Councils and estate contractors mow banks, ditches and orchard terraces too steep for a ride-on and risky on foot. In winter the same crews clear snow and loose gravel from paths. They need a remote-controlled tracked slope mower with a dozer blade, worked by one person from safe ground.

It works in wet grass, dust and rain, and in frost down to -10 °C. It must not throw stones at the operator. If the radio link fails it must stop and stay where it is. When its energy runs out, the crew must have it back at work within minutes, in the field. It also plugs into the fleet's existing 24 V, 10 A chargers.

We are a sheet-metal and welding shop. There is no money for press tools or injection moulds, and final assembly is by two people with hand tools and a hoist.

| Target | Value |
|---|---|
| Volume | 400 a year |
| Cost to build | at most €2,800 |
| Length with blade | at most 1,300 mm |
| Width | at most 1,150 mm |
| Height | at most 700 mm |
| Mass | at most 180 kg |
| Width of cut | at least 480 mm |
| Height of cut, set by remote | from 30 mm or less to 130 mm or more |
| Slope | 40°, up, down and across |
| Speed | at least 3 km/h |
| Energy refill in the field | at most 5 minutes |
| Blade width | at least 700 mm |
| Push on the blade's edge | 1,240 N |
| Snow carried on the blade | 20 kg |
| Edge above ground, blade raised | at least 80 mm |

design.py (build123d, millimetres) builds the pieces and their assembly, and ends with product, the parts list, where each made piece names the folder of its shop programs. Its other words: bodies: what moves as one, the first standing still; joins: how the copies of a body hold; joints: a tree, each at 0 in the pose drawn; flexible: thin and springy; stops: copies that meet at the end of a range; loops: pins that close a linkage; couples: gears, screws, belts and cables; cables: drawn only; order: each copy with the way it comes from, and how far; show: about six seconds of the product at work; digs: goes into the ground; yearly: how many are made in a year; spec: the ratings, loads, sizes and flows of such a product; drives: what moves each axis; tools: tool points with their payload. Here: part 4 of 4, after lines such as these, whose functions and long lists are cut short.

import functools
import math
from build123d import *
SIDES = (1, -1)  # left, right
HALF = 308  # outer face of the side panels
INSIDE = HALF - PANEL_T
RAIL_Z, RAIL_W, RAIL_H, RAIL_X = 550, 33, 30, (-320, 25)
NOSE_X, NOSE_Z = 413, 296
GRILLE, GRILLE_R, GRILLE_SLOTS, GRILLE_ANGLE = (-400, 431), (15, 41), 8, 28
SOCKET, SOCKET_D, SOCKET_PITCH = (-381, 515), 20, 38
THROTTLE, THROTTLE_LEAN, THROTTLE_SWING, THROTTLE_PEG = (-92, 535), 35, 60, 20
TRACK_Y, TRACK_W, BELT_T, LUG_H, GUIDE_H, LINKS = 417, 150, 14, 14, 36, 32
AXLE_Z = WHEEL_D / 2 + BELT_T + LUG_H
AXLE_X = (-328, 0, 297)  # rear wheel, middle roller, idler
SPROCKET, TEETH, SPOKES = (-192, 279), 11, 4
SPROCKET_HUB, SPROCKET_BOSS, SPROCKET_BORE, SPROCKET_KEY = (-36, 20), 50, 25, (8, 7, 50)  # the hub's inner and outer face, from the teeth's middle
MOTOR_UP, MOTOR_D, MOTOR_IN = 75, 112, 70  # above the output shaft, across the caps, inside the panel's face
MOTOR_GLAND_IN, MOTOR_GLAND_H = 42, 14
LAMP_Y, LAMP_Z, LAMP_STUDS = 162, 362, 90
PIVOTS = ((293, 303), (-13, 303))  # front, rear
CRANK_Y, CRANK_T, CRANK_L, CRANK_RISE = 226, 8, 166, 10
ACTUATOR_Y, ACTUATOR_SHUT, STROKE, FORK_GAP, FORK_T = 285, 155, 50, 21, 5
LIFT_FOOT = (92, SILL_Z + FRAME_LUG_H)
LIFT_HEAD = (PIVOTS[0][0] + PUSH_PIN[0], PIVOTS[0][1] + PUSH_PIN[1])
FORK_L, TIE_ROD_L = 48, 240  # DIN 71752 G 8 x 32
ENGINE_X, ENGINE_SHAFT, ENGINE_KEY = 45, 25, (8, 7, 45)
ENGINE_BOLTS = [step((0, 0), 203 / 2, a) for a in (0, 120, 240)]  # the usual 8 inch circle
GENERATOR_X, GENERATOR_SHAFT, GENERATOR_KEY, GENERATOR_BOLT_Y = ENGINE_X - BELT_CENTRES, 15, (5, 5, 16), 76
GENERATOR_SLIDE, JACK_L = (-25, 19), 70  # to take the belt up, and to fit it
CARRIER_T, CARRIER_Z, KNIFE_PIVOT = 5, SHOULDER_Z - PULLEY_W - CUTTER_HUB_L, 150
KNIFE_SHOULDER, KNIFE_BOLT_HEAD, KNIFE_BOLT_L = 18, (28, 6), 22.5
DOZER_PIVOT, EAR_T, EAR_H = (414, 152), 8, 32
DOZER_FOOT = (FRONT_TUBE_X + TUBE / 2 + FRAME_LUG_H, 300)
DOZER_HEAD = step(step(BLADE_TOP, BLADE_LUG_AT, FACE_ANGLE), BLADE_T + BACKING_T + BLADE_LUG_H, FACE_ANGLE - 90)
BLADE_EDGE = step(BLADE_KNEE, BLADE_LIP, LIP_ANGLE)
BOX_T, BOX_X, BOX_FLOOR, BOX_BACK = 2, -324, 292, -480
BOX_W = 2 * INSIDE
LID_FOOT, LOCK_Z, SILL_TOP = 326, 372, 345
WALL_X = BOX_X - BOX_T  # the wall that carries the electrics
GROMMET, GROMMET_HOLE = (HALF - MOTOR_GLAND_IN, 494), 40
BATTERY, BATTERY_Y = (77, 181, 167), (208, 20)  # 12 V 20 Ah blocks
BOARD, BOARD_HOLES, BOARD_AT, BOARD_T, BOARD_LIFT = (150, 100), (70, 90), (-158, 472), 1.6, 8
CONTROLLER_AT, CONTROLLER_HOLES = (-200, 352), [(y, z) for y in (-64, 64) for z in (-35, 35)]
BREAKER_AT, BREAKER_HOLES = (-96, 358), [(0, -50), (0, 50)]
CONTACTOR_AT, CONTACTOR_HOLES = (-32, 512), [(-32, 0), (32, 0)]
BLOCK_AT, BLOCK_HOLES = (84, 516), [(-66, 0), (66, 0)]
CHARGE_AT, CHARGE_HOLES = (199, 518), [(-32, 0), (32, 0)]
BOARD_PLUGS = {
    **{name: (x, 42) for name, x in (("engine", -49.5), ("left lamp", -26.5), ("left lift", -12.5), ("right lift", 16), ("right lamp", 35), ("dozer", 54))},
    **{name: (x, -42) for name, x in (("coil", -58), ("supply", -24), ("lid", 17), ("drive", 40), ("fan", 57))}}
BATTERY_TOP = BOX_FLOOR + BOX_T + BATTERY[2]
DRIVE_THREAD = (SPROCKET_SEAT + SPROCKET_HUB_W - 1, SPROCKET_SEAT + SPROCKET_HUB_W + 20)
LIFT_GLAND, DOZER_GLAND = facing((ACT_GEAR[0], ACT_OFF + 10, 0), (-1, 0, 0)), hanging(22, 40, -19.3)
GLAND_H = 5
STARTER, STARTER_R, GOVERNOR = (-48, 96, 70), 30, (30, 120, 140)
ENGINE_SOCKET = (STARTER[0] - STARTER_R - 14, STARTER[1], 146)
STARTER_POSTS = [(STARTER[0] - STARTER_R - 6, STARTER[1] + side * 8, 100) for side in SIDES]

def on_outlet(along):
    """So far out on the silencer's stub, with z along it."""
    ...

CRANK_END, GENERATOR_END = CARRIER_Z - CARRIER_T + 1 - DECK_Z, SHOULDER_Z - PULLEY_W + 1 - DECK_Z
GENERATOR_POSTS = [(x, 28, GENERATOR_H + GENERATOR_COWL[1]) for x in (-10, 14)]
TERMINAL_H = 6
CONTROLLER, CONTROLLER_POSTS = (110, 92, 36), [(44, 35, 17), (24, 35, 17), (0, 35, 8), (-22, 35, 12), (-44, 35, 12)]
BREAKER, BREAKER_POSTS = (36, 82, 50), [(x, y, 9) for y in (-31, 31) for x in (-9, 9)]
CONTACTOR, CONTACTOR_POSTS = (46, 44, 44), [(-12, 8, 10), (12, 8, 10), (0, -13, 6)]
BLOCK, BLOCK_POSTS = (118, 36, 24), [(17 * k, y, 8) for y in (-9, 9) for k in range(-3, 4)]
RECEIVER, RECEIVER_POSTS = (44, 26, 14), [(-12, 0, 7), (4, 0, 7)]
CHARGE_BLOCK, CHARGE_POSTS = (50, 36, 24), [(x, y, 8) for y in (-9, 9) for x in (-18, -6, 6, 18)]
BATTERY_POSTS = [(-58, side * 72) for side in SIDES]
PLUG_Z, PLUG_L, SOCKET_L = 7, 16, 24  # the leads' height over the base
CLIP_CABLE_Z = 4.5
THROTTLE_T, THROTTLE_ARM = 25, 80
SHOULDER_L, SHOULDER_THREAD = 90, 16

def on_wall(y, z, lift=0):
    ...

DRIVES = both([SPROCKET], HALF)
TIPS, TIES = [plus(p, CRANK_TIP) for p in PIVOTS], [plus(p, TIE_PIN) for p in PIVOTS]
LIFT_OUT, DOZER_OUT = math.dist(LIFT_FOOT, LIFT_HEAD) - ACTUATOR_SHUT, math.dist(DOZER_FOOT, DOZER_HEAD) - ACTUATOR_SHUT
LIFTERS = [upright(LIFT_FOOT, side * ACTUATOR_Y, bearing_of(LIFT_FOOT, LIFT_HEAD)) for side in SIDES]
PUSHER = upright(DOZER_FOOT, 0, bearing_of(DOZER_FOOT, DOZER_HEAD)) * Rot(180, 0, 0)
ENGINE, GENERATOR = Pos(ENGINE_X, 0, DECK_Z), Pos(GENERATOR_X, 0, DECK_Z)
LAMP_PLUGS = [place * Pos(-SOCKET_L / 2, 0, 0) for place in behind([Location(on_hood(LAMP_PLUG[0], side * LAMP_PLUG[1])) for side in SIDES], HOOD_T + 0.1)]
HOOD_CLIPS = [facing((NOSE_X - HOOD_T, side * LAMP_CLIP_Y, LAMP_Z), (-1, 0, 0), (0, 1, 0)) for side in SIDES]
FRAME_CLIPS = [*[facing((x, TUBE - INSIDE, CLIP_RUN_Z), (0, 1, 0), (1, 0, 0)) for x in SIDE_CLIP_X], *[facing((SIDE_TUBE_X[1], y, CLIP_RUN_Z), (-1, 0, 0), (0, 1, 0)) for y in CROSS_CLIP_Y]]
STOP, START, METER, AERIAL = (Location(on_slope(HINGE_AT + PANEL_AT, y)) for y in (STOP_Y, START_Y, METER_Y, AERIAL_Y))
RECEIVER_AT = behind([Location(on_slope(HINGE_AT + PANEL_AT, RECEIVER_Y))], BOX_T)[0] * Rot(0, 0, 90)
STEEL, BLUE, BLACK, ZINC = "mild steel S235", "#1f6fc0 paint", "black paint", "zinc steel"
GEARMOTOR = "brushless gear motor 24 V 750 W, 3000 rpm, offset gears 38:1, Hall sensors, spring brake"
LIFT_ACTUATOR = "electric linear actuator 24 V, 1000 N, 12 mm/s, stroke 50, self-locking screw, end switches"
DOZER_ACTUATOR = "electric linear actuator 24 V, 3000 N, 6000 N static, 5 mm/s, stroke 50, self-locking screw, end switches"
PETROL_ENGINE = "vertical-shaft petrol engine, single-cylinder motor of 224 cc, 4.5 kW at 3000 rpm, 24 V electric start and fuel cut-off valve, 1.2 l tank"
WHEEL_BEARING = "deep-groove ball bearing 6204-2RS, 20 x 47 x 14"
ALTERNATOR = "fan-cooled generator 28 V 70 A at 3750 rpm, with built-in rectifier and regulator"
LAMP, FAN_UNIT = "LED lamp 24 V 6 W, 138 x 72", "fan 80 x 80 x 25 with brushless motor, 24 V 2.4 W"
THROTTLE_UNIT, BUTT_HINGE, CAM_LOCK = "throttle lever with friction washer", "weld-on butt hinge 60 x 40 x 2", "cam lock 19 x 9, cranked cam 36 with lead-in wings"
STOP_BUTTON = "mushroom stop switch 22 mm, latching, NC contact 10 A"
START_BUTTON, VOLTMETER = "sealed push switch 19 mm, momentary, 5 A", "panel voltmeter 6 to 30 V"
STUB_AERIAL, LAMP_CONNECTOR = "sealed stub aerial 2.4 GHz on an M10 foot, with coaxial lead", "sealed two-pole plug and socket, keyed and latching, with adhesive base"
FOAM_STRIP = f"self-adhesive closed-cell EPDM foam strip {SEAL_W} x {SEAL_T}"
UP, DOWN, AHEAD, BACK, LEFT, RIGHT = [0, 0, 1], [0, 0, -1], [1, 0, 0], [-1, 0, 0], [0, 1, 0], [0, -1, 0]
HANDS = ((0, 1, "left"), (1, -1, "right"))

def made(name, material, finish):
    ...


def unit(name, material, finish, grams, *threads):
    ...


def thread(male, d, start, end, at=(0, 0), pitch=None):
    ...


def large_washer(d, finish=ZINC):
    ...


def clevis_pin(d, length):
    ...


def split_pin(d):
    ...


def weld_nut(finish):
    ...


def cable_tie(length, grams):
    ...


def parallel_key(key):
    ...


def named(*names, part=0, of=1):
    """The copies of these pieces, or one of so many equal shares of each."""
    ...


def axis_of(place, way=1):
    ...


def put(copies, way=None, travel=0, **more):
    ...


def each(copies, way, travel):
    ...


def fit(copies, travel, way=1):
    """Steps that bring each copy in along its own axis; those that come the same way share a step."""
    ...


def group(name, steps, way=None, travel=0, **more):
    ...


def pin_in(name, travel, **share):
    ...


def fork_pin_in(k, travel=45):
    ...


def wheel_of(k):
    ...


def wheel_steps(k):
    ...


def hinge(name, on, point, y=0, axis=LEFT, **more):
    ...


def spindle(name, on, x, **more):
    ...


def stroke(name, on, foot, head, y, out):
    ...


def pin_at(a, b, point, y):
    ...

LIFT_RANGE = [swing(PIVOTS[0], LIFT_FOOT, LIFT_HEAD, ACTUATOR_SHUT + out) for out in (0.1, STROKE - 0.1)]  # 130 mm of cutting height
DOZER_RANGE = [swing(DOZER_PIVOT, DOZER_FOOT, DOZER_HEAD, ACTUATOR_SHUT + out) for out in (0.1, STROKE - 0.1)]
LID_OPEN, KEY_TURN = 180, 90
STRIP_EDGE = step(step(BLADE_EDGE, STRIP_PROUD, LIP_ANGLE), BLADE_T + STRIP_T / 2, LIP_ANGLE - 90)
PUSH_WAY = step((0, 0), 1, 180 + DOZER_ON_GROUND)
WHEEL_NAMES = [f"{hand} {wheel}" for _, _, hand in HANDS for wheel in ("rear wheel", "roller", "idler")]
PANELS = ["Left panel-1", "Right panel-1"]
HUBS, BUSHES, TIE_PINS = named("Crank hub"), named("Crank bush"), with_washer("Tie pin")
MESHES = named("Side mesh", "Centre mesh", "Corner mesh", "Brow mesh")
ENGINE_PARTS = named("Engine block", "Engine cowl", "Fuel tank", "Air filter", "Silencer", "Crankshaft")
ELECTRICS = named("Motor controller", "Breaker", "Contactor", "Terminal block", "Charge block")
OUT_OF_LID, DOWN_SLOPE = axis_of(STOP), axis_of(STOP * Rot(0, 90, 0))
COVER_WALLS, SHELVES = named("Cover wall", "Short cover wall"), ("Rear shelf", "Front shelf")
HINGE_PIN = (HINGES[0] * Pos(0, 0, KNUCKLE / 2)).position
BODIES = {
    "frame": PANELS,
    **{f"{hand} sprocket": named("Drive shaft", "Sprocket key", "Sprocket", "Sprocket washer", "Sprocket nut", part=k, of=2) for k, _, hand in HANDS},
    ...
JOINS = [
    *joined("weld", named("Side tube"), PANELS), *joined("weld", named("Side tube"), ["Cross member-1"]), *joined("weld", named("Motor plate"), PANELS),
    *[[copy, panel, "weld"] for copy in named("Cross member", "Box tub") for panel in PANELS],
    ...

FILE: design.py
JOINTS = [
    *[hinge(f"{hand} sprocket", "frame", SPROCKET, side * TRACK_Y) for _, side, hand in HANDS],
    *[hinge(name, "frame", (AXLE_X[k % 3], AXLE_Z), SIDES[k // 3] * TRACK_Y) for k, name in enumerate(WHEEL_NAMES)],
    hinge("deck lift", "frame", PIVOTS[0], range=LIFT_RANGE),
    hinge("deck", "deck lift", TIPS[0]),
    *[joint for _, side, hand in HANDS for joint in (
        hinge(f"{hand} rear crank", "frame", PIVOTS[1], side * CRANK_Y),
        hinge(f"{hand} tie rod", "deck lift", TIES[0], side * CRANK_Y),
        hinge(f"{hand} lift actuator", "frame", LIFT_FOOT, side * ACTUATOR_Y),
        stroke(f"{hand} lift stroke", f"{hand} lift actuator", LIFT_FOOT, LIFT_HEAD, side * ACTUATOR_Y, LIFT_OUT))],
    spindle("cutter", "deck", ENGINE_X),
    *[spindle(name, "cutter", ENGINE_X + side * KNIFE_PIVOT) for name, side in zip(("first knife", "second knife"), SIDES)],
    spindle("generator", "deck", GENERATOR_X),
    hinge("dozer", "frame", DOZER_PIVOT, range=DOZER_RANGE),
    hinge("dozer actuator", "frame", DOZER_FOOT),
    stroke("dozer stroke", "dozer actuator", DOZER_FOOT, DOZER_HEAD, 0, DOZER_OUT),
    hinge("lid", "frame", (HINGE_PIN.X, HINGE_PIN.Z), range=[0, LID_OPEN], after={"lock": KEY_TURN}, holds_by=["Lock cam-1", "Box tub-1"]),
    hinge("lock", "lid", (BOX_BACK, LOCK_Z), axis=BACK, range=[0, KEY_TURN], holds_by=["Lock plug-1", "Lock barrel-1"]),
    hinge("throttle", "frame", THROTTLE, HALF - RAIL_W - THROTTLE_T / 2, range=[-THROTTLE_SWING, 0], holds_by=["Throttle lever-1", "Throttle body-1"]),
    hinge("fan", "frame", GRILLE, -INSIDE),
]

LOOPS = [
    *[loop for _, side, hand in HANDS for loop in (
        pin_at(f"{hand} rear crank", "deck", TIPS[1], side * CRANK_Y),
        pin_at(f"{hand} tie rod", f"{hand} rear crank", TIES[1], side * CRANK_Y),
        pin_at(f"{hand} lift stroke", "deck lift", LIFT_HEAD, side * ACTUATOR_Y))],
    pin_at("dozer stroke", "dozer", DOZER_HEAD, 0),
]


def side_steps(k, side, hand):
    out = [0, side, 0]
    return group(f"{hand} side", put(PANELS[k]) + (put(named("Fan stud"), out, 40) if side < 0 else []) + put(f"Motor plate-{k + 1}", [0, -side, 0], 20) + put(named("Rib", part=k, of=2), out, 20)
                 + put(f"Dozer ear-{k + 1}", out, 20) + put(f"Track beam-{k + 1}", out, 40) + put(named(*SHELVES, part=k, of=2), UP, 160) + put(f"Tension lug-{k + 1}", out, 20), out, 60)


FRAME_STEPS = [
    *put("Cross member-1"), *put(named("Side tube"), BACK, 20), *put(named("Tube cap"), BACK, 10), *put(named("Frame lug")[:4], UP, 20), *put(named("Frame lug")[4:], AHEAD, 20), *side_steps(*HANDS[0]), *put("Cross member-2", RIGHT, 40),
    *group("tub", put("Box tub-1") + fit(named("Cap nut", "Floor nut"), 6) + fit(named("Strap stud", "Wall stud", "Board post"), 14, -1), UP, 280), *side_steps(*HANDS[1]),
    *[s for k, side, _ in HANDS for s in put(f"Motor rail-{k + 1}", [0, -side, 0], 50) + put(named("Stiffener", "Lid ledge", part=k, of=2), [0, -side, 0], 60)],
]
GEAR_STEPS = [
    *[s for k in range(6) for s in wheel_steps(k)], *fit(named("Axle washer"), 10), *fit(named("Axle bolt"), 30),
]
LIFT_STEPS = [
    *group("rocker", put("Cross tube-1") + [s for k, side, hand in HANDS for s in group(f"{hand} front crank", put(f"Front crank-{k + 1}") + put(HUBS[2 * k], [0, side, 0], 15), [0, side, 0], 90)
                                            + each(named("Lift lever", part=k, of=2)[::-side], [0, side, 0], 40)] + fit(BUSHES[0:2] + BUSHES[4:6], 16), UP, 280),
    *put(named("Crank washer")[0::2], DOWN, 50), *pin_in("Pivot pin", 104),
    *[s for k, side, hand in HANDS for s in group(f"{hand} rear crank", put(f"Rear crank-{k + 1}") + put(HUBS[2 * k + 1], [0, side, 0], 15) + fit(BUSHES[4 * k + 2:4 * k + 4], 16), UP, 280)],
    *put(named("Crank washer")[1::2], DOWN, 50), *fit(named("Pivot bolt"), 110), *fit(named("Pivot bolt washer"), 18), *fit(named("Pivot bolt nut"), 18),
]
DECK_STEPS = [  # the generator's nuts go on after the belt, once the jack screw has drawn it tight
    *put("Deck-1"), *fit(named("Guard nut"), 6), *put(named("Deck hanger"), UP, 20), *put(named("Cross rib"), UP, 40), *put(named("Long rib"), UP, 40), *fit(named("Jack weld nut"), 10),
    *[s for k, wall in enumerate(COVER_WALLS) for s in group(f"cover wall {k + 1}", put(wall) + fit(named("Cover nut", part=k, of=2), 6), UP, 20)],
    *fit(named("Curtain"), 10), *fit(named("Clamp strip"), 10), *fit(named("Curtain bolt"), 25), *fit(named("Curtain nut"), 14),
    *fit(named("Jack lock nut"), 10), *fit(named("Jack screw"), 45), *fit(named("Belt window plug"), 10),
    *group("engine", put(ENGINE_PARTS) + put("Tail pipe-1", axis_of(on_outlet(0)), 30), UP, 90), *fit(named("Engine bolt"), 30),
    *put(named("Generator", "Generator shaft"), UP, 260), *fit(named("Generator bolt"), 35),
    *put(named("Crankshaft key", "Generator key"), AHEAD, 8), *put(named("Engine pulley", "Generator pulley"), DOWN, 70), *fit(named("Pulley washer"), 10), *fit(named("Pulley bolt"), 20),
    *put("V-belt-1", in_place="wound"), *fit(named("Generator washer"), 250), *fit(named("Generator nut"), 250), *put("Cutter hub-1", DOWN, 50), *put("Belt guard-1", DOWN, 90), *fit(named("Guard bolt"), 14),
    *group("cutter", put("Knife carrier-1") + put(named("Knife"), DOWN, 10) + fit(named("Knife bolt"), 30) + fit(named("Knife nut"), 20), DOWN, 40),
    *fit(named("Carrier bolt"), 25), *fit(named("Cutter washer"), 10), *fit(named("Cutter bolt"), 35),
    *put("Cover lid-1", UP, 250), *fit(named("Cover screw"), 14),
]

ORDER = [
    *FRAME_STEPS, *GEAR_STEPS,
    *[s for k in range(4) for s in group(f"tensioner {k + 1}", put(f"Tension eye-{k + 1}") + put(f"Tension rod-{k + 1}", BACK, 40)
                                         + put(f"Tension nut-{2 * k + 1}", BACK, 75) + put(f"Tension washer-{2 * k + 1}", BACK, 65), AHEAD, 70)],
    *fit(named("Slide bush"), 16),
    *fit(named("Cable clip")[2:], 12), *put(named("Tension washer")[1::2], BACK, 55), *put(named("Tension nut")[1::2], BACK, 55), *fit(named("Idler washer"), 10), *fit(named("Idler bolt"), 40),
    *LIFT_STEPS,

    *[s for k, _, _ in HANDS for s in put(named("Lift actuator", "Lift actuator wiper", "Lift actuator rod", part=k, of=2), UP, 230)],
    *[s for k in (0, 2) for s in fork_pin_in(k) + fork_pin_in(k + 1, 90)],
    *[s for k, _, hand in HANDS for s in group(f"{hand} tie rod", put(f"Tie rod-{k + 1}") + put(f"Tie rod nut-{2 * k + 1}", AHEAD, 25) + put(f"Tie rod nut-{2 * k + 2}", BACK, 25)
                                                + put(f"Tie fork-{2 * k + 1}", AHEAD, 18) + put(f"Tie fork-{2 * k + 2}", BACK, 18), path=[[0, 0, 22], [-50, 0, 0], [0, 0, 180]])],
    *pin_in("Tie pin", 26),
    *group("deck", DECK_STEPS, DOWN, 400), *pin_in("Hanger pin", 28),
    *[s for k, side, _ in HANDS for s in put(named("Gearbox", "Drive motor", "Drive motor cap", "Drive shaft", part=k, of=2), [0, side, 0], 90)], *fit(named("Gearbox screw"), 45),
    *put("Sprocket key-1", BACK, 8), *put("Sprocket key-2", AHEAD, 8), *fit(named("Sprocket"), 80), *fit(named("Sprocket washer"), 25), *fit(named("Sprocket nut"), 22),
    *put(named("Track"), in_place="wound"),
    *fit(named("Grommet"), 10), *put(named("Fan frame", "Fan rotor"), path=[[0, 35, 0], [-150, 0, 0]]), *put(named("Fan nut"), path=[[0, 10, 0], [-150, 0, 0]]),
    *[s for copies in (*[[copy] for copy in ELECTRICS], named("Wall nut"), named("Control board"), named("Board screw")) for s in put(copies, path=[[-60, 0, 0], [0, 0, 260]])],
    *[s for k, aside in enumerate((-14, 0)) for s in put(f"Battery-{k + 1}", path=[[-12, aside, 0], [-44, 0, 22], [0, 0, 250]])],
    *put(named("Battery strap"), path=[[0, 0, 2.8], [-10.5, 0, 0], [0, 0, 9], [-21, 0, 2.5], [-10.5, 0, 8], [0, 0, 240]]),
    *put(named("Strap nut"), BACK, 170), *put(named("Strap bolt"), UP, 270), *fit(named("Socket"), 30), *fit(named("Socket screw"), 14),
    *[s for k, side, _ in HANDS for s in put(named("Socket nut", part=k, of=2), path=[[0, -30 * side, 0], [-140, 0, 0]])],
    *put(named("Side seal"), OUT_OF_LID, 20),
    *group("lid", put("Box lid-1") + fit(named("Receiver stud"), 14, -1) + [s for k, _, _ in HANDS for s in put(named("Hinge fixed leaf", "Hinge moving leaf", part=k, of=2), OUT_OF_LID, 10)]
           + put("Box cap-1", axis_of(STOP, -1), 10) + put("Top seal-1", DOWN_SLOPE, 20)
           + fit(named("Receiver", "Aerial"), 20) + fit(named("Receiver nut", "Aerial nut"), 14)
           + put(named("Lock barrel", "Lock plug"), BACK, 15) + fit(named("Lock nut"), 12) + put("Lock cam-1", AHEAD, 8)
           + put(named("Stop collar", "Stop head"), OUT_OF_LID, 16) + fit(named("Start button", "Meter"), 32) + fit(named("Stop contacts", "Start button nut", "Meter nut"), 30), UP, 240),
    *fit(named("Cap washer"), 6), *fit(named("Cap bolt"), 16), *put(named("Lid buffer"), OUT_OF_LID, 10),
    *put(named("Throttle body", "Throttle lever"), RIGHT, 10), *put("Throttle screw-1", path=[[0, 13, 0], [0, 0, -40]]),
    *put(named("Dozer actuator", "Dozer actuator wiper", "Dozer actuator rod"), AHEAD, 60), *fork_pin_in(4),
    *group("dozer", put("Dozer blade-1") + fit(named("Blade backing"), 10, -1) + put(named("Dozer arm", "Blade lug"), BACK, 20) + fit(named("Wear strip"), 10, -1) + fit(named("Strip washer"), 6) + fit(named("Strip bolt"), 24)
           + fit(named("Strip nut"), 14) + fit(named("Dozer bush"), 14) + fit(named("Dozer shim")[0::2], 10, -1) + fit(named("Dozer shim")[1::2], 10), AHEAD, 120),
    *fit(named("Dozer bolt washer"), 6), *fit(named("Dozer bolt"), 43), *fit(named("Dozer nut washer"), 22), *fit(named("Dozer nut"), 20),
    *fork_pin_in(5),
    *group("hood", put("Hood-1") + [s for copy in MESHES for s in put(copy, DOWN, 20)]
           + [s for k, side, hand in HANDS for s in group(f"{hand} hood rib", put(f"Hood rib-{k + 1}") + fit(named("Hood nut", part=k, of=2), 10), [0, side, 0], 20)]
           + [s for k, _, _ in HANDS for s in put(named("Lamp base", "Lamp rim", "Lamp lens", part=k, of=2), AHEAD, 16)] + fit(named("Lamp nut"), 12)
           + [s for k, _, _ in HANDS for s in fit(named("Lamp socket", "Lamp plug", part=k, of=2), 20)] + fit(named("Cable clip")[:2], 12), UP, 280),
    *fit(named("Hood washer"), 6), *fit(named("Hood bolt"), 20), *put(named("Rear tie", "Front tie", "Rail tie"), in_place="tied"),
]


def run(body, radius, *corners):
    """A stretch of cable that is fast to one body: straight between its corners, which are rounded."""
    points = [Vector(*corner) for corner in corners]
    ways = [(b - a).normalized() for a, b in zip(points, points[1:])]
    through = [(points[0], ways[0])]
    for corner, a, b in zip(points[1:], ways, ways[1:]):
        back = radius * math.tan(math.radians(a.get_angle(b)) / 2)
        through += [(corner - a * back, a), (corner + b * back, b)]
    return [[body, [round(v, 1) for v in point], [round(v, 3) + 0 for v in way]] for point, way in [*through, (points[-1], ways[-1])]]


def cable(d, *corners, then=None, finish="black rubber", bend=None):
    """Through corners on the frame; then: the moving body that it passes over to, and its corners there."""
    radius = (bend or BEND) * d
    return {"d": d, "finish": finish, "through": run("frame", radius, *corners) + (run(then[0], radius, *then[1:]) if then else [])}


def at(place, x, y, z):
    return tuple((place * Pos(x, y, z)).position)


def post(place, size, terminal, lug=0):
    """On top of a unit's terminal; a cable with a ring lug lies half its diameter above it."""
    return at(place, terminal[0], terminal[1], size[2] + TERMINAL_H + lug / 2)


def back_to(x, point):
    """From a point in the box, square to the wall."""
    return point, (x, point[1], point[2])


def plug(name, x):
    return back_to(x, at(on_wall(*BOARD_AT, BOARD_LIFT), *BOARD_PLUGS[name], BOARD_T))


def leftward(name, x):
    """From a plug, under the contactor and along the wall."""
    return *plug(name, x), (x, -72, 483), (x, 195, 483)


def block(column, row, x):
    return back_to(x, post(on_wall(*BLOCK_AT), BLOCK, BLOCK_POSTS[7 * row + column]))


def charger(column, row, lug=0):
    return post(on_wall(*CHARGE_AT), CHARGE_BLOCK, CHARGE_POSTS[4 * row + column], lug)


def controller(terminal, x):
    return back_to(x, post(on_wall(*CONTROLLER_AT), CONTROLLER, CONTROLLER_POSTS[terminal]))


def rightward(column, x, y):
    """From the block's lower row, above the batteries so that they come out freely."""
    start, corner = block(column, 0, x)
    return start, corner, (x, y, corner[2])


def grommet(side, lane, inside, outside):
    """Through a grommet, from one x to the other."""
    return [(x, side * (GROMMET[0] + LANES[lane][0]), GROMMET[1] + LANES[lane][1]) for x in (inside, outside)]


def along_panel(side, x, z, y=299):
    """Down from the grommet, and forward through the cable ties."""
    return (x, side * y, z), (-192, side * y, z + 2), (38, side * y, z - 8)


def held(body, d, *corners):
    """A cable that stays on one moving body."""
    return {"d": d, "finish": "black rubber", "through": run(body, BEND * d, *corners)}


def arch(x, y, z, leg):
    """The last corners on the frame, from which a cable arches over to the deck."""
    return (x, y, z), (x, y - leg, z)


def down_to(end, x, y, z):
    """The corners on the deck: inward from the arch, down, and forward to a terminal on the engine."""
    return "deck", *[at(ENGINE, *corner) for corner in ((x, y, z), (x, end[1], z), (x, *end[1:]), end)]


def to_generator(k, x, y, z):
    """In by the cover's cut corner, and under its lid."""
    stud = at(GENERATOR, *GENERATOR_POSTS[k][:2], GENERATOR_POSTS[k][2] + TERMINAL_H)
    return "deck", (x, y, z), (x, y - 30, z), (*stud[:2], z - 10), stud


def into(gland):
    return at(gland, 0, 0, GLAND_H + 8), at(gland, 0, 0, GLAND_H)


def clipped(clip, along=0):
    return at(clip, along, 0, CLIP_CABLE_Z)


BEND, HEAVY, MOTOR_LEAD = 3.2, 7, 13  # a corner's radius in diameters; 16 mm2 single core; 3 x 6 mm2 with its signal cores
BOWDEN_BEND = 10  # in diameters: the throttle's wire binds in a tighter bend
LANES = {"motor": (0, -9), "plus": (-11, -3), "minus": (-11, 4.5), "third": (-5, 11), "starter": (2.5, 12.5), "return": (8.5, 9), "lamp": (2, 3), "lift": (11, 1)}  # outward and up from a grommet's centre
RED = "red rubber"
PLUS, LINK_MINUS, LINK_PLUS, MINUS = (at(Pos(WALL_X, y, BATTERY_TOP), u, v, TERMINAL_H + HEAVY / 2) for y in BATTERY_Y for u, v in BATTERY_POSTS)
LOAD_MINUS, LOAD_PLUS = (post(on_wall(*BREAKER_AT), BREAKER, terminal) for terminal in BREAKER_POSTS[:2])
LINE_MINUS, LINE_PLUS = (post(on_wall(*BREAKER_AT), BREAKER, terminal, HEAVY) for terminal in BREAKER_POSTS[2:])
MAIN_IN, MAIN_OUT, COIL = (post(on_wall(*CONTACTOR_AT), CONTACTOR, terminal, lug) for terminal, lug in zip(CONTACTOR_POSTS, (HEAVY, 0, 0)))
BLOCK_LUG = post(on_wall(*BLOCK_AT), BLOCK, BLOCK_POSTS[-1], HEAVY)
RADIO_PLUG, RADIO_COAX = (post(RECEIVER_AT, RECEIVER, terminal) for terminal in RECEIVER_POSTS)
MOTOR_GLANDS = [at(drive, 0, MOTOR_UP + MOTOR_D / 2 + MOTOR_GLAND_H, -MOTOR_GLAND_IN) for drive in DRIVES]

# Rails. 24 V: two 12 V 20 Ah starter blocks in series, on 16 mm2, through the charge block and the two-pole 100 A breaker to the distribution block.
#   The breaker's thermal trip lets the drives' peak pass. The distribution block's fuses guard the starter (50 A, 10 mm2) and the board (15 A).
# Charging lies on the batteries' side of the breaker, so that opening it kills the whole machine and stops the engine. The charge block's fuses
#   guard the generator (28 V 70 A, 80 A fuse, 16 mm2) and each socket (10 A). The generator holds 28 V, so the blocks take only what they accept at 2.33 V a cell.
# 24 V drives, 74 A and 135 A peak: block, contactor, two-channel controller, whose current limit caps each sprocket at 150 N m. Each motor's cable has three phases of 6 mm2, Hall sensors and the brake.
#   The controller's ramps are set to 0.3 m/s2, so that a start on 45 degrees does not rear the machine.
# 24 V auxiliaries, 15 A fuse in the distribution block: on the control board a master relay, then reversing relays for both lift actuators (2.5 A each) and the dozer's (3 A), and a relay
#   each for the lamps (0.5 A) and the starter's solenoid. The engine's lead has four cores: ignition, solenoid and the fuel valve's two. Fan (0.1 A) and meter.
# 5 V, 0.5 A from the board's converter: its controller, and through the lid's lead the receiver, whose aerial stands outside the steel box.
#   The board sends both tracks' speeds to the motor controller.
# Stop: the button's closed contact feeds the coils of the contactor, the fuel valve and all relays. Pressed, or with the radio lost, drives and actuators lose
#   their supply, the spring brakes close, the ignition relay earths the engine's coil, and the fuel valve shuts, as it also does if the engine's lead breaks.
CABLES = [
    cable(HEAVY, LINK_MINUS, LINK_PLUS),
    cable(HEAVY, (MINUS[0], MINUS[1] - 4, MINUS[2]), (*LINE_MINUS[:2], MINUS[2]), LINE_MINUS),
    cable(HEAVY, (MINUS[0], MINUS[1] + 4, MINUS[2]), (MINUS[0], -25, MINUS[2]), (-389, 30, 481), (-389, 140, 481), *back_to(-388, charger(3, 1))[::-1]),
    cable(HEAVY, PLUS, (-395, 259, PLUS[2]), *back_to(-388, charger(1, 0))[::-1], finish=RED),
    cable(HEAVY, *back_to(-399, charger(2, 0)), (-400, 149, 471), (-397, LINE_PLUS[1], 470), (*LINE_PLUS[:2], 412), LINE_PLUS, finish=RED),
    cable(HEAVY, *rightward(2, -412, -80), *back_to(-412, LOAD_MINUS)[::-1]),
    cable(HEAVY, *block(1, 1, -391), (-391, 20, 530), (-393, -120, 530), (-410, -158, 505), (-410, -158, 440), *back_to(-425, LOAD_PLUS)[::-1], finish=RED),
    cable(HEAVY, BLOCK_LUG, (BLOCK_LUG[0], 24, BLOCK_LUG[2]), (MAIN_IN[0], -8, MAIN_IN[2]), MAIN_IN, finish=RED),
    cable(HEAVY, *back_to(-402, MAIN_OUT), (-395, -95, MAIN_OUT[2]), (-413, -122, 484), (-400, -122, 440), *controller(4, -396)[::-1], finish=RED),
    cable(HEAVY, *rightward(3, -404, -82), (-404, -97, 440), (-436, -130, 414), *controller(3, -424)[::-1]),
    cable(6, *rightward(5, -391, -134), *plug("supply", -384)[::-1]),
    cable(5, *back_to(-381, charger(1, 1)), (SOCKET[0], 252, SOCKET[1]), (SOCKET[0], HALF - 24, SOCKET[1])),
    cable(5, *back_to(-378, charger(3, 0)), (-378, 150, 540), (-378, -200, 540), (SOCKET[0], -258, SOCKET[1]), (SOCKET[0], 24 - HALF, SOCKET[1])),
    cable(3, *plug("coil", -372), (-380, -92, 468), (-394, -70, 495), *back_to(-392, COIL)[::-1]),
    cable(4, *plug("drive", -390), *controller(2, -390)[::-1]),
    cable(3, *plug("fan", -347), (-347, -292, 420), (GRILLE[0] + 40, -292, 420)),
    cable(6, *plug("lid", -461), (-461, -150, 430),  # hangs free, with the slack that the open lid takes
          then=("lid", *[at(STOP, *corner) for corner in ((-34, 70, -25), (-34, 55, -26), (-10, 18, -36))])),
    held("lid", 3, at(STOP, 8, -18, -40), at(START, 8, 30, -40), at(START, 0, 0, -44), at(START, 0, 0, -30)),
    held("lid", 3, at(STOP, 8, 18, -40), at(METER, 8, -30, -40), at(METER, 0, 0, -42), at(METER, 0, 0, -26)),
    held("lid", 3, at(STOP, 10, 18, -26), at(STOP, 10, 36, -26), at(METER, 24, -20, -32), at(AERIAL, 18, 40, -34), at(RECEIVER_AT, RECEIVER_POSTS[0][0], 0, 34), RADIO_PLUG),
    held("lid", 2, at(AERIAL, 0, 0, -10), at(AERIAL, 0, 0, -26), at(RECEIVER_AT, RECEIVER_POSTS[1][0], 0, 30), RADIO_COAX),
    cable(MOTOR_LEAD, *controller(1, -448), (-448, GROMMET[0], 390), *grommet(1, "motor", -428, SPROCKET[0]), MOTOR_GLANDS[0]),
    cable(MOTOR_LEAD, *controller(0, -414), *grommet(-1, "motor", -414, SPROCKET[0]), MOTOR_GLANDS[1]),
    *[cable(5, *way, *grommet(side, "lift", way[-1][0], -306), *along_panel(side, -306, 416), then=(f"{hand} lift actuator", *into(LIFTERS[k] * LIFT_GLAND)))
      for (k, side, hand), way in zip(HANDS, ((*leftward("left lift", -378), (-385, 235, 494)), plug("right lift", -378)))],
    *[cable(4, *way, *grommet(side, "lamp", way[-1][0], x), (x - 2, side * 295, 490), *along_panel(side, -300, 422), (200, side * 297, 426), *[at(LAMP_PLUGS[k], -back, 0, PLUG_Z) for back in (PLUG_L + 8, PLUG_L)])
      for (k, side, _), x, way in zip(HANDS, (-290, -296), ((*leftward("left lamp", -371), (-378, 235, 497)), plug("right lamp", -370)))],
    *[cable(4, *[at(LAMP_PLUGS[k], x, 0, PLUG_Z) for x in (SOCKET_L, SOCKET_L + 20)], *[clipped(HOOD_CLIPS[k], side * y) for y in (28, -14)], (390, side * 218, LAMP_Z),
            (390, side * LAMP_Y, LAMP_Z), (NOSE_X - 6, side * LAMP_Y, LAMP_Z)) for k, side, _ in HANDS],
    cable(5, *plug("dozer", -362), *grommet(-1, "third", -362, -284), (-288, -294, 484), *along_panel(-1, -293, 428, 294), (52, -252, 388), clipped(FRAME_CLIPS[0], -35),
          (clipped(FRAME_CLIPS[2])[0], *clipped(FRAME_CLIPS[1])[1:]), clipped(FRAME_CLIPS[3], 40), (322, -70, 345), (390, -70, 345), (390, -70, 322), then=("dozer actuator", *into(PUSHER * DOZER_GLAND))),
    cable(7, *leftward("engine", -363), (-370, 228, 495), *grommet(1, "third", -370, -270), (-220, 240, 492), (-150, 244, 430), *arch(-106, 244, 400, 26),
          then=down_to(ENGINE_SOCKET, -160, 128, 235)),
    cable(6, *block(0, 1, -393), (-393, 215, 524), *grommet(1, "starter", -393, -262), (-215, 250, 502), (-130, 252, 438), *arch(-82, 254, 400, 26),
          then=down_to(STARTER_POSTS[1], -132, 128, 235), finish=RED),
    cable(6, *block(0, 0, -410), (-410, 215, 505), *grommet(1, "return", -404, -250), (-195, 262, 500), (-115, 262, 440), *arch(-64, 262, 400, 26),
          then=down_to(STARTER_POSTS[0], -116, 132, 235)),
    cable(HEAVY, charger(0, 1, HEAVY), *grommet(1, "minus", charger(0, 1, HEAVY)[0], -300), (-235, 228, 460), *arch(-138, 232, 404, 24), then=to_generator(1, -158, 108, 464)),
    cable(HEAVY, charger(0, 0, HEAVY), *grommet(1, "plus", charger(0, 0, HEAVY)[0], -305), (-245, 224, 444), *arch(-154, 228, 400, 24), then=to_generator(0, -168, 112, 464), finish=RED),
    cable(5, (THROTTLE[0] - 43, 263, THROTTLE[1] - 8), (-175, 263, 518), (-240, 283, 515), (-318, 286, 515), (-318, 280, 411), (-140, 288, 418),  # the throttle's Bowden cable
          then=("deck", *[at(ENGINE, GOVERNOR[0] + x, GOVERNOR[1] + y, z) for x, y, z in ((-50, 70, 280), (0, 45, 280), (0, 45, GOVERNOR[2] + 10))]), bend=BOWDEN_BEND),
]

product = {
    "name": "Radio-controlled tracked slope mower with dozer blade",
    "yearly": 400,
    "pieces": {
        "Left panel": made("Left panel", STEEL, BLUE),
        "Right panel": made("Right panel", STEEL, BLUE),
        "Side tube": made("Side tube", STEEL, BLUE),
        "Tube cap": made("Tube cap", STEEL, BLUE),
        "Cross member": made("Cross member", STEEL, BLUE),
        "Motor rail": made("Motor rail", STEEL, BLUE),
        "Motor plate": made("Motor plate", STEEL, BLUE),
        "Rib": made("Rib", STEEL, BLUE),
        "Stiffener": made("Stiffener", STEEL, BLUE),
        "Track beam": made("Track beam", STEEL, BLUE),
        "Rear shelf": made("Rear shelf", STEEL, BLUE),
        "Front shelf": made("Front shelf", STEEL, BLUE),
        "Tension lug": made("Tension lug", STEEL, BLUE),
        "Dozer ear": made("Dozer ear", STEEL, BLUE),
        "Frame lug": made("Frame lug", STEEL, BLUE),
        "Hood": made("Hood", STEEL, BLUE),
        "Hood rib": made("Hood rib", STEEL, BLUE),
        "Side mesh": made("Side mesh", STEEL, BLUE),
        "Centre mesh": made("Centre mesh", STEEL, BLUE),
        "Corner mesh": made("Corner mesh", STEEL, BLUE),
        "Brow mesh": made("Brow mesh", STEEL, BLUE),
        "Dozer blade": made("Dozer blade", "structural steel S355", BLUE),
        "Blade backing": made("Blade backing", STEEL, BLUE),
        "Dozer arm": made("Dozer arm", STEEL, BLUE),
        "Blade lug": made("Blade lug", STEEL, BLUE),
        "Box tub": made("Box tub", STEEL, BLUE),
        "Box cap": made("Box cap", STEEL, BLUE),
        "Box lid": made("Box lid", STEEL, BLUE),
        "Lid ledge": made("Lid ledge", STEEL, BLUE),
        "Tension eye": made("Tension eye", STEEL, BLACK),
        "Front crank": made("Front crank", STEEL, BLACK),
        "Rear crank": made("Rear crank", STEEL, BLACK),
        "Crank hub": made("Crank hub", STEEL, BLACK),
        "Cross tube": made("Cross tube", STEEL, BLACK),
        "Lift lever": made("Lift lever", STEEL, BLACK),
        "Deck": made("Deck", STEEL, BLACK),
        "Deck hanger": made("Deck hanger", STEEL, BLACK),
        "Cross rib": made("Cross rib", STEEL, BLACK),
        "Long rib": made("Long rib", STEEL, BLACK),
        "Tail pipe": made("Tail pipe", "stainless steel 304", BLACK),
        "Clamp strip": made("Clamp strip", STEEL, BLACK),
        "Cover wall": made("Cover wall", STEEL, BLACK),
        "Short cover wall": made("Short cover wall", STEEL, BLACK),
        "Cover lid": made("Cover lid", STEEL, BLACK),
        "Belt guard": made("Belt guard", STEEL, BLACK),
        "Knife carrier": made("Knife carrier", "structural steel S355", ZINC),
        "End wheel": made("End wheel", "cast iron", BLACK),
        "Middle roller": made("Middle roller", "cast iron", BLACK),
        "Sprocket": made("Sprocket", "ductile iron", BLACK),
        "Axle": made("Axle", "steel C45", ZINC),
        "Cutter hub": made("Cutter hub", "steel C45", ZINC),
        "Side spacer": made("Side spacer", STEEL, ZINC),
        "Slide bush": made("Slide bush", STEEL, ZINC),
        "Dozer bush": made("Dozer bush", STEEL, ZINC),
        "Pulley washer": made("Pulley washer", STEEL, ZINC),
        "Cutter washer": made("Cutter washer", "steel C45", "blackened steel"),
        "Battery strap": made("Battery strap", STEEL, ZINC),
        "Engine pulley": made("Engine pulley", "aluminium 6061-T6", "aluminium"),
        "Generator pulley": made("Generator pulley", "aluminium 6061-T6", "aluminium"),
        "Wear strip": made("Wear strip", "wear steel 450 HB", "steel"),
        "Knife": made("Knife", "alloy steel 42CrMo4", "blackened steel"),
        "Curtain": made("Curtain", "rubber", "dark grey rubber"),
        "Control board": made("Control board", "FR4", "green plastic"),
        "Track": unit("rubber track 150 x 61 x 32, steel cords", "rubber", "#1d1d20 rubber", 8500),
        "Gearbox": unit(GEARMOTOR, "aluminium", "aluminium", 2300),
        "Drive motor": unit(GEARMOTOR, "steel", BLACK, 3200),
        "Drive motor cap": unit(GEARMOTOR, "aluminium", "aluminium", 500),
        "Drive shaft": unit(GEARMOTOR, "steel", "steel", 500, thread(True, 12, *DRIVE_THREAD)),
        "Lift actuator": unit(LIFT_ACTUATOR, "aluminium", "aluminium", 680),
        "Lift actuator wiper": unit(LIFT_ACTUATOR, "pa6", "black plastic", 5),
        "Lift actuator rod": unit(LIFT_ACTUATOR, "stainless steel", "chrome", 165),
        "Dozer actuator": unit(DOZER_ACTUATOR, "aluminium", "aluminium", 800),
        "Dozer actuator wiper": unit(DOZER_ACTUATOR, "pa6", "black plastic", 5),
        "Dozer actuator rod": unit(DOZER_ACTUATOR, "stainless steel", "chrome", 165),
        "Engine block": unit(PETROL_ENGINE, "aluminium", "dark grey paint", 10700, *[thread(False, 8, 0, 24, at) for at in ENGINE_BOLTS]),
        "Engine cowl": unit(PETROL_ENGINE, "pp", "black plastic", 1500),
        "Fuel tank": unit(PETROL_ENGINE, "hdpe", "black plastic", 400),
        "Air filter": unit(PETROL_ENGINE, "pp", "black plastic", 600),
        "Silencer": unit(PETROL_ENGINE, "steel", BLACK, 800),
        "Crankshaft": unit(PETROL_ENGINE, "steel", "steel", 500, thread(False, 10, CRANK_END, CRANK_END + 30)),
        "Generator": unit(ALTERNATOR, "aluminium", BLACK, 4300),
        "Generator shaft": unit(ALTERNATOR, "steel", "steel", 150, thread(False, 6, GENERATOR_END, GENERATOR_END + 18)),
        "V-belt": {**unit("cogged V-belt AX, 13 x 8, inside length 775", "rubber", "black rubber", 90), "flexible": True},
        "Bearing outer ring": unit(WHEEL_BEARING, "bearing steel 100Cr6", "steel", 78),
        "Bearing inner ring": unit(WHEEL_BEARING, "bearing steel 100Cr6", "steel", 32),
        "Circlip": unit("bore circlip DIN 472 47 x 1.75, groove 49.5 x 1.85", "spring steel", "blackened spring steel", 6.5),
        "Crank bush": unit("flanged plain bush 12 x 14 x 15, flange 20, plastic", "filled pa6 with solid lubricant", "dark grey plastic", 1.1),
        "Tie fork": unit("clevis fork DIN 71752 G 8 x 32, M8", "steel", ZINC, 54, {"male": False, "d": 8, "pitch": 1.25, "from": [FORK_L, 0, 0], "to": [32, 0, 0]}),
        "Lamp base": unit(LAMP, "pc", "white plastic", 50, *[thread(True, 5, 0, -12, (way * LAMP_STUDS / 2, 0)) for way in SIDES]),
        "Lamp rim": unit(LAMP, "pc", "#c8282d plastic", 35),
        "Lamp lens": unit(LAMP, "pc", "#d5d2d4 plastic", 35),
        "Lamp socket": unit(LAMP_CONNECTOR, "pa6", "black plastic", 5),
        "Lamp plug": unit(LAMP_CONNECTOR, "pa6", "black plastic", 4),
        "Throttle body": unit(THROTTLE_UNIT, "pa6", "black plastic", 90, thread(False, 6, 0, 10.5)),
        "Throttle lever": unit(THROTTLE_UNIT, "steel", "black plastic", 50),
        "Battery": unit("sealed lead-acid AGM starter battery 12 V 20 Ah, for charging by a 14 V alternator, 181 x 77 x 167", "lead and abs", "black plastic", 5900),
        "Motor controller": unit("two-channel brushless motor controller 24 V, 2 x 80 A peak, with brake outputs and set ramps", "aluminium", "black paint", 650),
        "Breaker": unit("two-pole dc circuit breaker 100 A on a mounting foot", "pa6", "white plastic", 280),
        "Contactor": unit("dc contactor 24 V coil, 120 A", "pa6", "black plastic", 160),
        "Terminal block": unit("two-pole distribution block 150 A with fused branches of 50 and 15 A", "pa6", "light grey plastic", 150),
        "Charge block": unit("two-pole distribution block 150 A with fused branches of 80, 10 and 10 A", "pa6", "light grey plastic", 90),
        "Receiver": unit("radio receiver 2.4 GHz, 7 channels, 5 V, with fail-safe and aerial socket", "abs", "black plastic", 20),
        "Aerial": unit(STUB_AERIAL, "tpe", "black plastic", 12, thread(True, 10, 0, -10, pitch=0.75)),
        "Aerial nut": unit(STUB_AERIAL, "nickel brass", "nickel", 2, thread(False, 10, 0, 3, pitch=0.75)),
        "Fan frame": unit(FAN_UNIT, "pbt, glass-filled", "black plastic", 44),
        "Fan rotor": unit(FAN_UNIT, "pbt, glass-filled", "dark grey plastic", 30),
        "Socket": unit("capped charging socket 24 V 10 A", "pa6", "black plastic", 18),
        "Stop collar": unit(STOP_BUTTON, "pa6", "yellow plastic", 14, thread(True, 22, -0.5, -13, pitch=1.5)),
        "Stop head": unit(STOP_BUTTON, "pa6", "red plastic", 14),
        "Stop contacts": unit(STOP_BUTTON, "pa6", "grey plastic", 32, thread(False, 22, 0, 13, pitch=1.5)),
        "Start button": unit(START_BUTTON, "stainless steel 304", "stainless steel", 25, thread(True, 19, 0, -16, pitch=1)),
        "Start button nut": unit(START_BUTTON, "nickel brass", "nickel", 4, thread(False, 19, 0, 3, pitch=1)),
        "Meter": unit(VOLTMETER, "abs", "black plastic", 25, thread(True, 28, 0, -20, pitch=1.5)),
        "Meter nut": unit(VOLTMETER, "pa6", "black plastic", 4, thread(False, 28, 0, 6, pitch=1.5)),
        "Hinge fixed leaf": unit(BUTT_HINGE, "mild steel", BLUE, 36),
        "Hinge moving leaf": unit(BUTT_HINGE, "mild steel", BLUE, 22),
        "Lock barrel": unit(CAM_LOCK, "zinc die-cast", "chrome", 12, thread(True, 19, 0, -9, pitch=1)),
        "Lock plug": unit(CAM_LOCK, "zinc die-cast", "chrome", 10),
        "Lock cam": unit(CAM_LOCK, "steel", ZINC, 10),
        "Lock nut": unit(CAM_LOCK, "steel", ZINC, 3, thread(False, 19, 0, 3, pitch=1)),
        "Grommet": {**unit("rubber grommet for a 40 mm hole, 40 x 32, 2 mm panel", "rubber", "black rubber", 6.5), "flexible": True},
        "Belt window plug": {**unit("rubber grommet, blind, for a 30 mm hole, 30 x 24, 3 mm panel", "rubber", "black rubber", 5), "flexible": True},
        "Top seal": unit(f"{FOAM_STRIP}, {BOX_W} long", "foam", "black rubber", 6),
        "Side seal": unit(f"{FOAM_STRIP}, 190 long", "foam", "black rubber", 2),
        "Axle washer": large_washer(10),
        "Axle bolt": {"bought": "ISO4017 M10x25"},
        "Idler washer": large_washer(10),
        "Idler bolt": {"bought": "ISO4017 M10x35"},
        "Tension rod": {"bought": "ROD M12x130", "finish": "blackened steel"},
        "Tension washer": {"bought": "ISO7089 M12"},
        "Tension nut": {"bought": "ISO4032 M12"},
        "Gearbox screw": {"bought": "ISO4762 M8x40"},
        "Sprocket key": parallel_key(SPROCKET_KEY),
        "Sprocket washer": large_washer(12, "blackened steel"),
        "Sprocket nut": {"bought": "ISO7040 M12"},
        "Crank washer": {"bought": "ISO7089 M12"},
        "Pivot pin": clevis_pin(12, 100),
        "Pivot pin washer": {"bought": "ISO7089 M12"},
        "Pivot pin split pin": split_pin(12),
        "Pivot bolt": unit("hexagon flange shoulder bolt 12 x 90, M10", "steel", ZINC, 105, thread(True, 10, -SHOULDER_L, -SHOULDER_L - SHOULDER_THREAD)),
        "Pivot bolt washer": {"bought": "ISO7089 M10"},
        "Pivot bolt nut": {"bought": "ISO7040 M10"},
        "Hanger pin": clevis_pin(10, 26),
        "Hanger pin washer": {"bought": "ISO7089 M10"},
        "Hanger pin split pin": split_pin(10),
        "Tie rod": {"bought": "ROD M8x240", "finish": "blackened steel"},
        "Tie rod nut": {"bought": "ISO4032 M8"},
        "Tie pin": clevis_pin(8, 24),
        "Tie pin washer": {"bought": "ISO7089 M8"},
        "Tie pin split pin": split_pin(8),
        "Actuator pin": clevis_pin(8, 40),
        "Actuator pin washer": {"bought": "ISO7089 M8"},
        "Actuator pin head washer": {"bought": "ISO7089 M8"},
        "Actuator pin split pin": split_pin(8),
        "Curtain bolt": {"bought": "ISO4017 M6x20"},
        "Curtain nut": {"bought": "ISO7040 M6"},
        "Engine bolt": {"bought": "ISO4017 M8x25"},
        "Crankshaft key": parallel_key(ENGINE_KEY),
        "Carrier bolt": {"bought": "ISO4017 M8x20"},
        "Cutter bolt": {"bought": "ISO4017 M10x30"},
        "Knife bolt": unit("swing-blade shoulder bolt M10 x 19, shoulder 18 x 3.5, low flange head, class 10.9", "alloy steel", ZINC, 34, thread(True, 10, -7.5, -KNIFE_BOLT_L)),
        "Knife nut": {"bought": "ISO7040 M10"},
        "Generator washer": large_washer(8),
        "Generator bolt": unit("carriage bolt M8 x 30, DIN 603, class 8.8, zinc plated", "steel", ZINC, 17, thread(True, 8, -8, -30)),
        "Generator nut": {"bought": "ISO7040 M8"},
        "Jack weld nut": weld_nut(BLACK),
        "Jack lock nut": {"bought": "ISO4032 M8"},
        "Jack screw": {"bought": f"ISO4017 M8x{JACK_L}"},
        "Generator key": parallel_key(GENERATOR_KEY),
        "Pulley bolt": {"bought": "ISO4017 M6x20"},
        "Guard nut": {"bought": "CLINCH M6"},
        "Guard bolt": {"bought": "ISO4017 M6x12"},
        "Lid buffer": {"bought": "FOOT 12x8"},
        "Cover nut": {"bought": "CLINCH M5"},
        "Cover screw": {"bought": "ISO7045 M5x10"},
        "Hood nut": weld_nut(BLUE),
        "Hood washer": {"bought": "ISO7089 M8"},
        "Hood bolt": {"bought": "ISO4017 M8x16"},
        "Lamp nut": {"bought": "ISO7040 M5"},
        "Strip washer": {"bought": "ISO7089 M8"},
        "Strip bolt": {"bought": "ISO4017 M8x20"},
        "Strip nut": {"bought": "ISO7040 M8"},
        "Dozer bolt washer": {"bought": "ISO7089 M10"},
        "Dozer bolt": {"bought": "ISO4017 M10x40"},
        "Dozer shim": {"bought": "ISO7089 M16"},
        "Dozer nut washer": large_washer(10),
        "Dozer nut": {"bought": "ISO7040 M10"},
        "Cap nut": {"bought": "CLINCH M6"},
        "Cap washer": {"bought": "ISO7089 M6"},
        "Cap bolt": {"bought": "ISO4017 M6x12"},
        "Strap stud": {"bought": "STUD M5x12", "finish": BLUE},
        "Strap nut": {"bought": "ISO7040 M5"},
        "Floor nut": {"bought": "CLINCH M6"},
        "Strap bolt": {"bought": "ISO4017 M6x12"},
        "Wall stud": {"bought": "STUD M4x12", "finish": BLUE},
        "Wall nut": {"bought": "ISO10511 M4"},
        "Receiver stud": {"bought": "STUD M4x12", "finish": BLUE},
        "Receiver nut": {"bought": "ISO10511 M4"},
        "Board post": {"bought": "STANDOFF M3x10", "finish": BLUE},
        "Board screw": {"bought": "ISO7045 M3x6"},
        "Fan stud": {"bought": "STUD M4x35", "finish": BLUE},
        "Fan nut": {"bought": "ISO10511 M4"},
        "Socket screw": {"bought": "ISO7045 M3x10"},
        "Socket nut": {"bought": "ISO4032 M3"},
        "Throttle screw": {"bought": "ISO4762 M6x12"},
        "Rear tie": cable_tie(140, 0.7),
        "Front tie": cable_tie(140, 0.7),
        "Rail tie": cable_tie(200, 0.8),
        "Cable clip": unit("self-adhesive cable clip for leads to 6 mm, base 19 x 19", "pa6", "black plastic", 1),
    },
    "bodies": BODIES,
    "joins": JOINS,
    "joints": JOINTS,
    "loops": LOOPS,

    "couples": [
        *[{"follows": WHEEL_NAMES[3 * k + w], "drive": f"{hand} sprocket", "between": [wheel_of(3 * k + w), f"Sprocket-{k + 1}"], "belt": f"Track-{k + 1}"} for k, _, hand in HANDS for w in (0, 2)],
        {"follows": "generator", "drive": "cutter", "between": ["Generator pulley-1", "Engine pulley-1"], "belt": "V-belt-1"},
    ],
    "stops": [
        *[{"joint": "throttle", "at": at, "between": ["Throttle lever-1", "Throttle body-1"]} for at in (-THROTTLE_SWING, 0)],
        {"joint": "lid", "at": 0, "between": ["Box lid-1", "Box tub-1"]},
        {"joint": "lid", "at": LID_OPEN, "between": ["Box lid-1", "Lid buffer-1"]},
    ],
    "drives": [
        *[{"joint": f"{hand} sprocket", "by": [f"Gearbox-{k + 1}", f"Drive shaft-{k + 1}"], "rated": 77, "peak": 150, "speed": 474, "brake": True} for k, _, hand in HANDS],
        {"joint": "deck lift", "by": ["Lift actuator-1", "Lift actuator rod-1"], "rated": 92, "peak": 110, "speed": 10.5, "brake": True},
        {"joint": "dozer", "by": ["Dozer actuator-1", "Dozer actuator rod-1"], "rated": 243, "peak": 290, "speed": 2.8, "brake": True},
        {"joint": "cutter", "by": ["Engine block-1", "Crankshaft-1"], "rated": 14, "peak": 15, "speed": 18000},
        {"joint": "fan", "by": ["Fan frame-1", "Fan rotor-1"], "rated": 0.004, "peak": 0.006, "speed": 18000},
    ],
    "tools": [{"on": "Knife carrier-1", "at": [ENGINE_X, 0, CARRIER_Z], "payload_kg": 0}, {"on": "Wear strip-1", "at": [BLADE_EDGE[0], 0, BLADE_EDGE[1]], "payload_kg": 20}],
    "digs": ["Wear strip-1", "Dozer blade-1"],
    "cables": CABLES,
    "order": ORDER,
    "show": [
        {"light": True, "seconds": 0.3},
        {"move": {"deck lift": -40, "dozer": 20, "cutter": -720, "throttle": -45}, "seconds": 1.4},
        {"move": {"left sprocket": 540, "right sprocket": 540, "cutter": -2160, "fan": 1440}, "seconds": 2, "steady": True},
        {"move": {"left sprocket": 810, "right sprocket": 270, "cutter": -2880, "fan": 2160}, "seconds": 1, "steady": True},
        {"move": {"deck lift": 0, "dozer": 0, "cutter": -3600, "throttle": 0}, "seconds": 1.4},
    ],
    "spec": {
        "grams": 150000,
        "volts": 24,
        "loads": [{"on": "Wear strip-1", "newtons": 1240, "way": [PUSH_WAY[0], 0, PUSH_WAY[1]], "at": [STRIP_EDGE[0], 0, STRIP_EDGE[1]]}],
    },
}
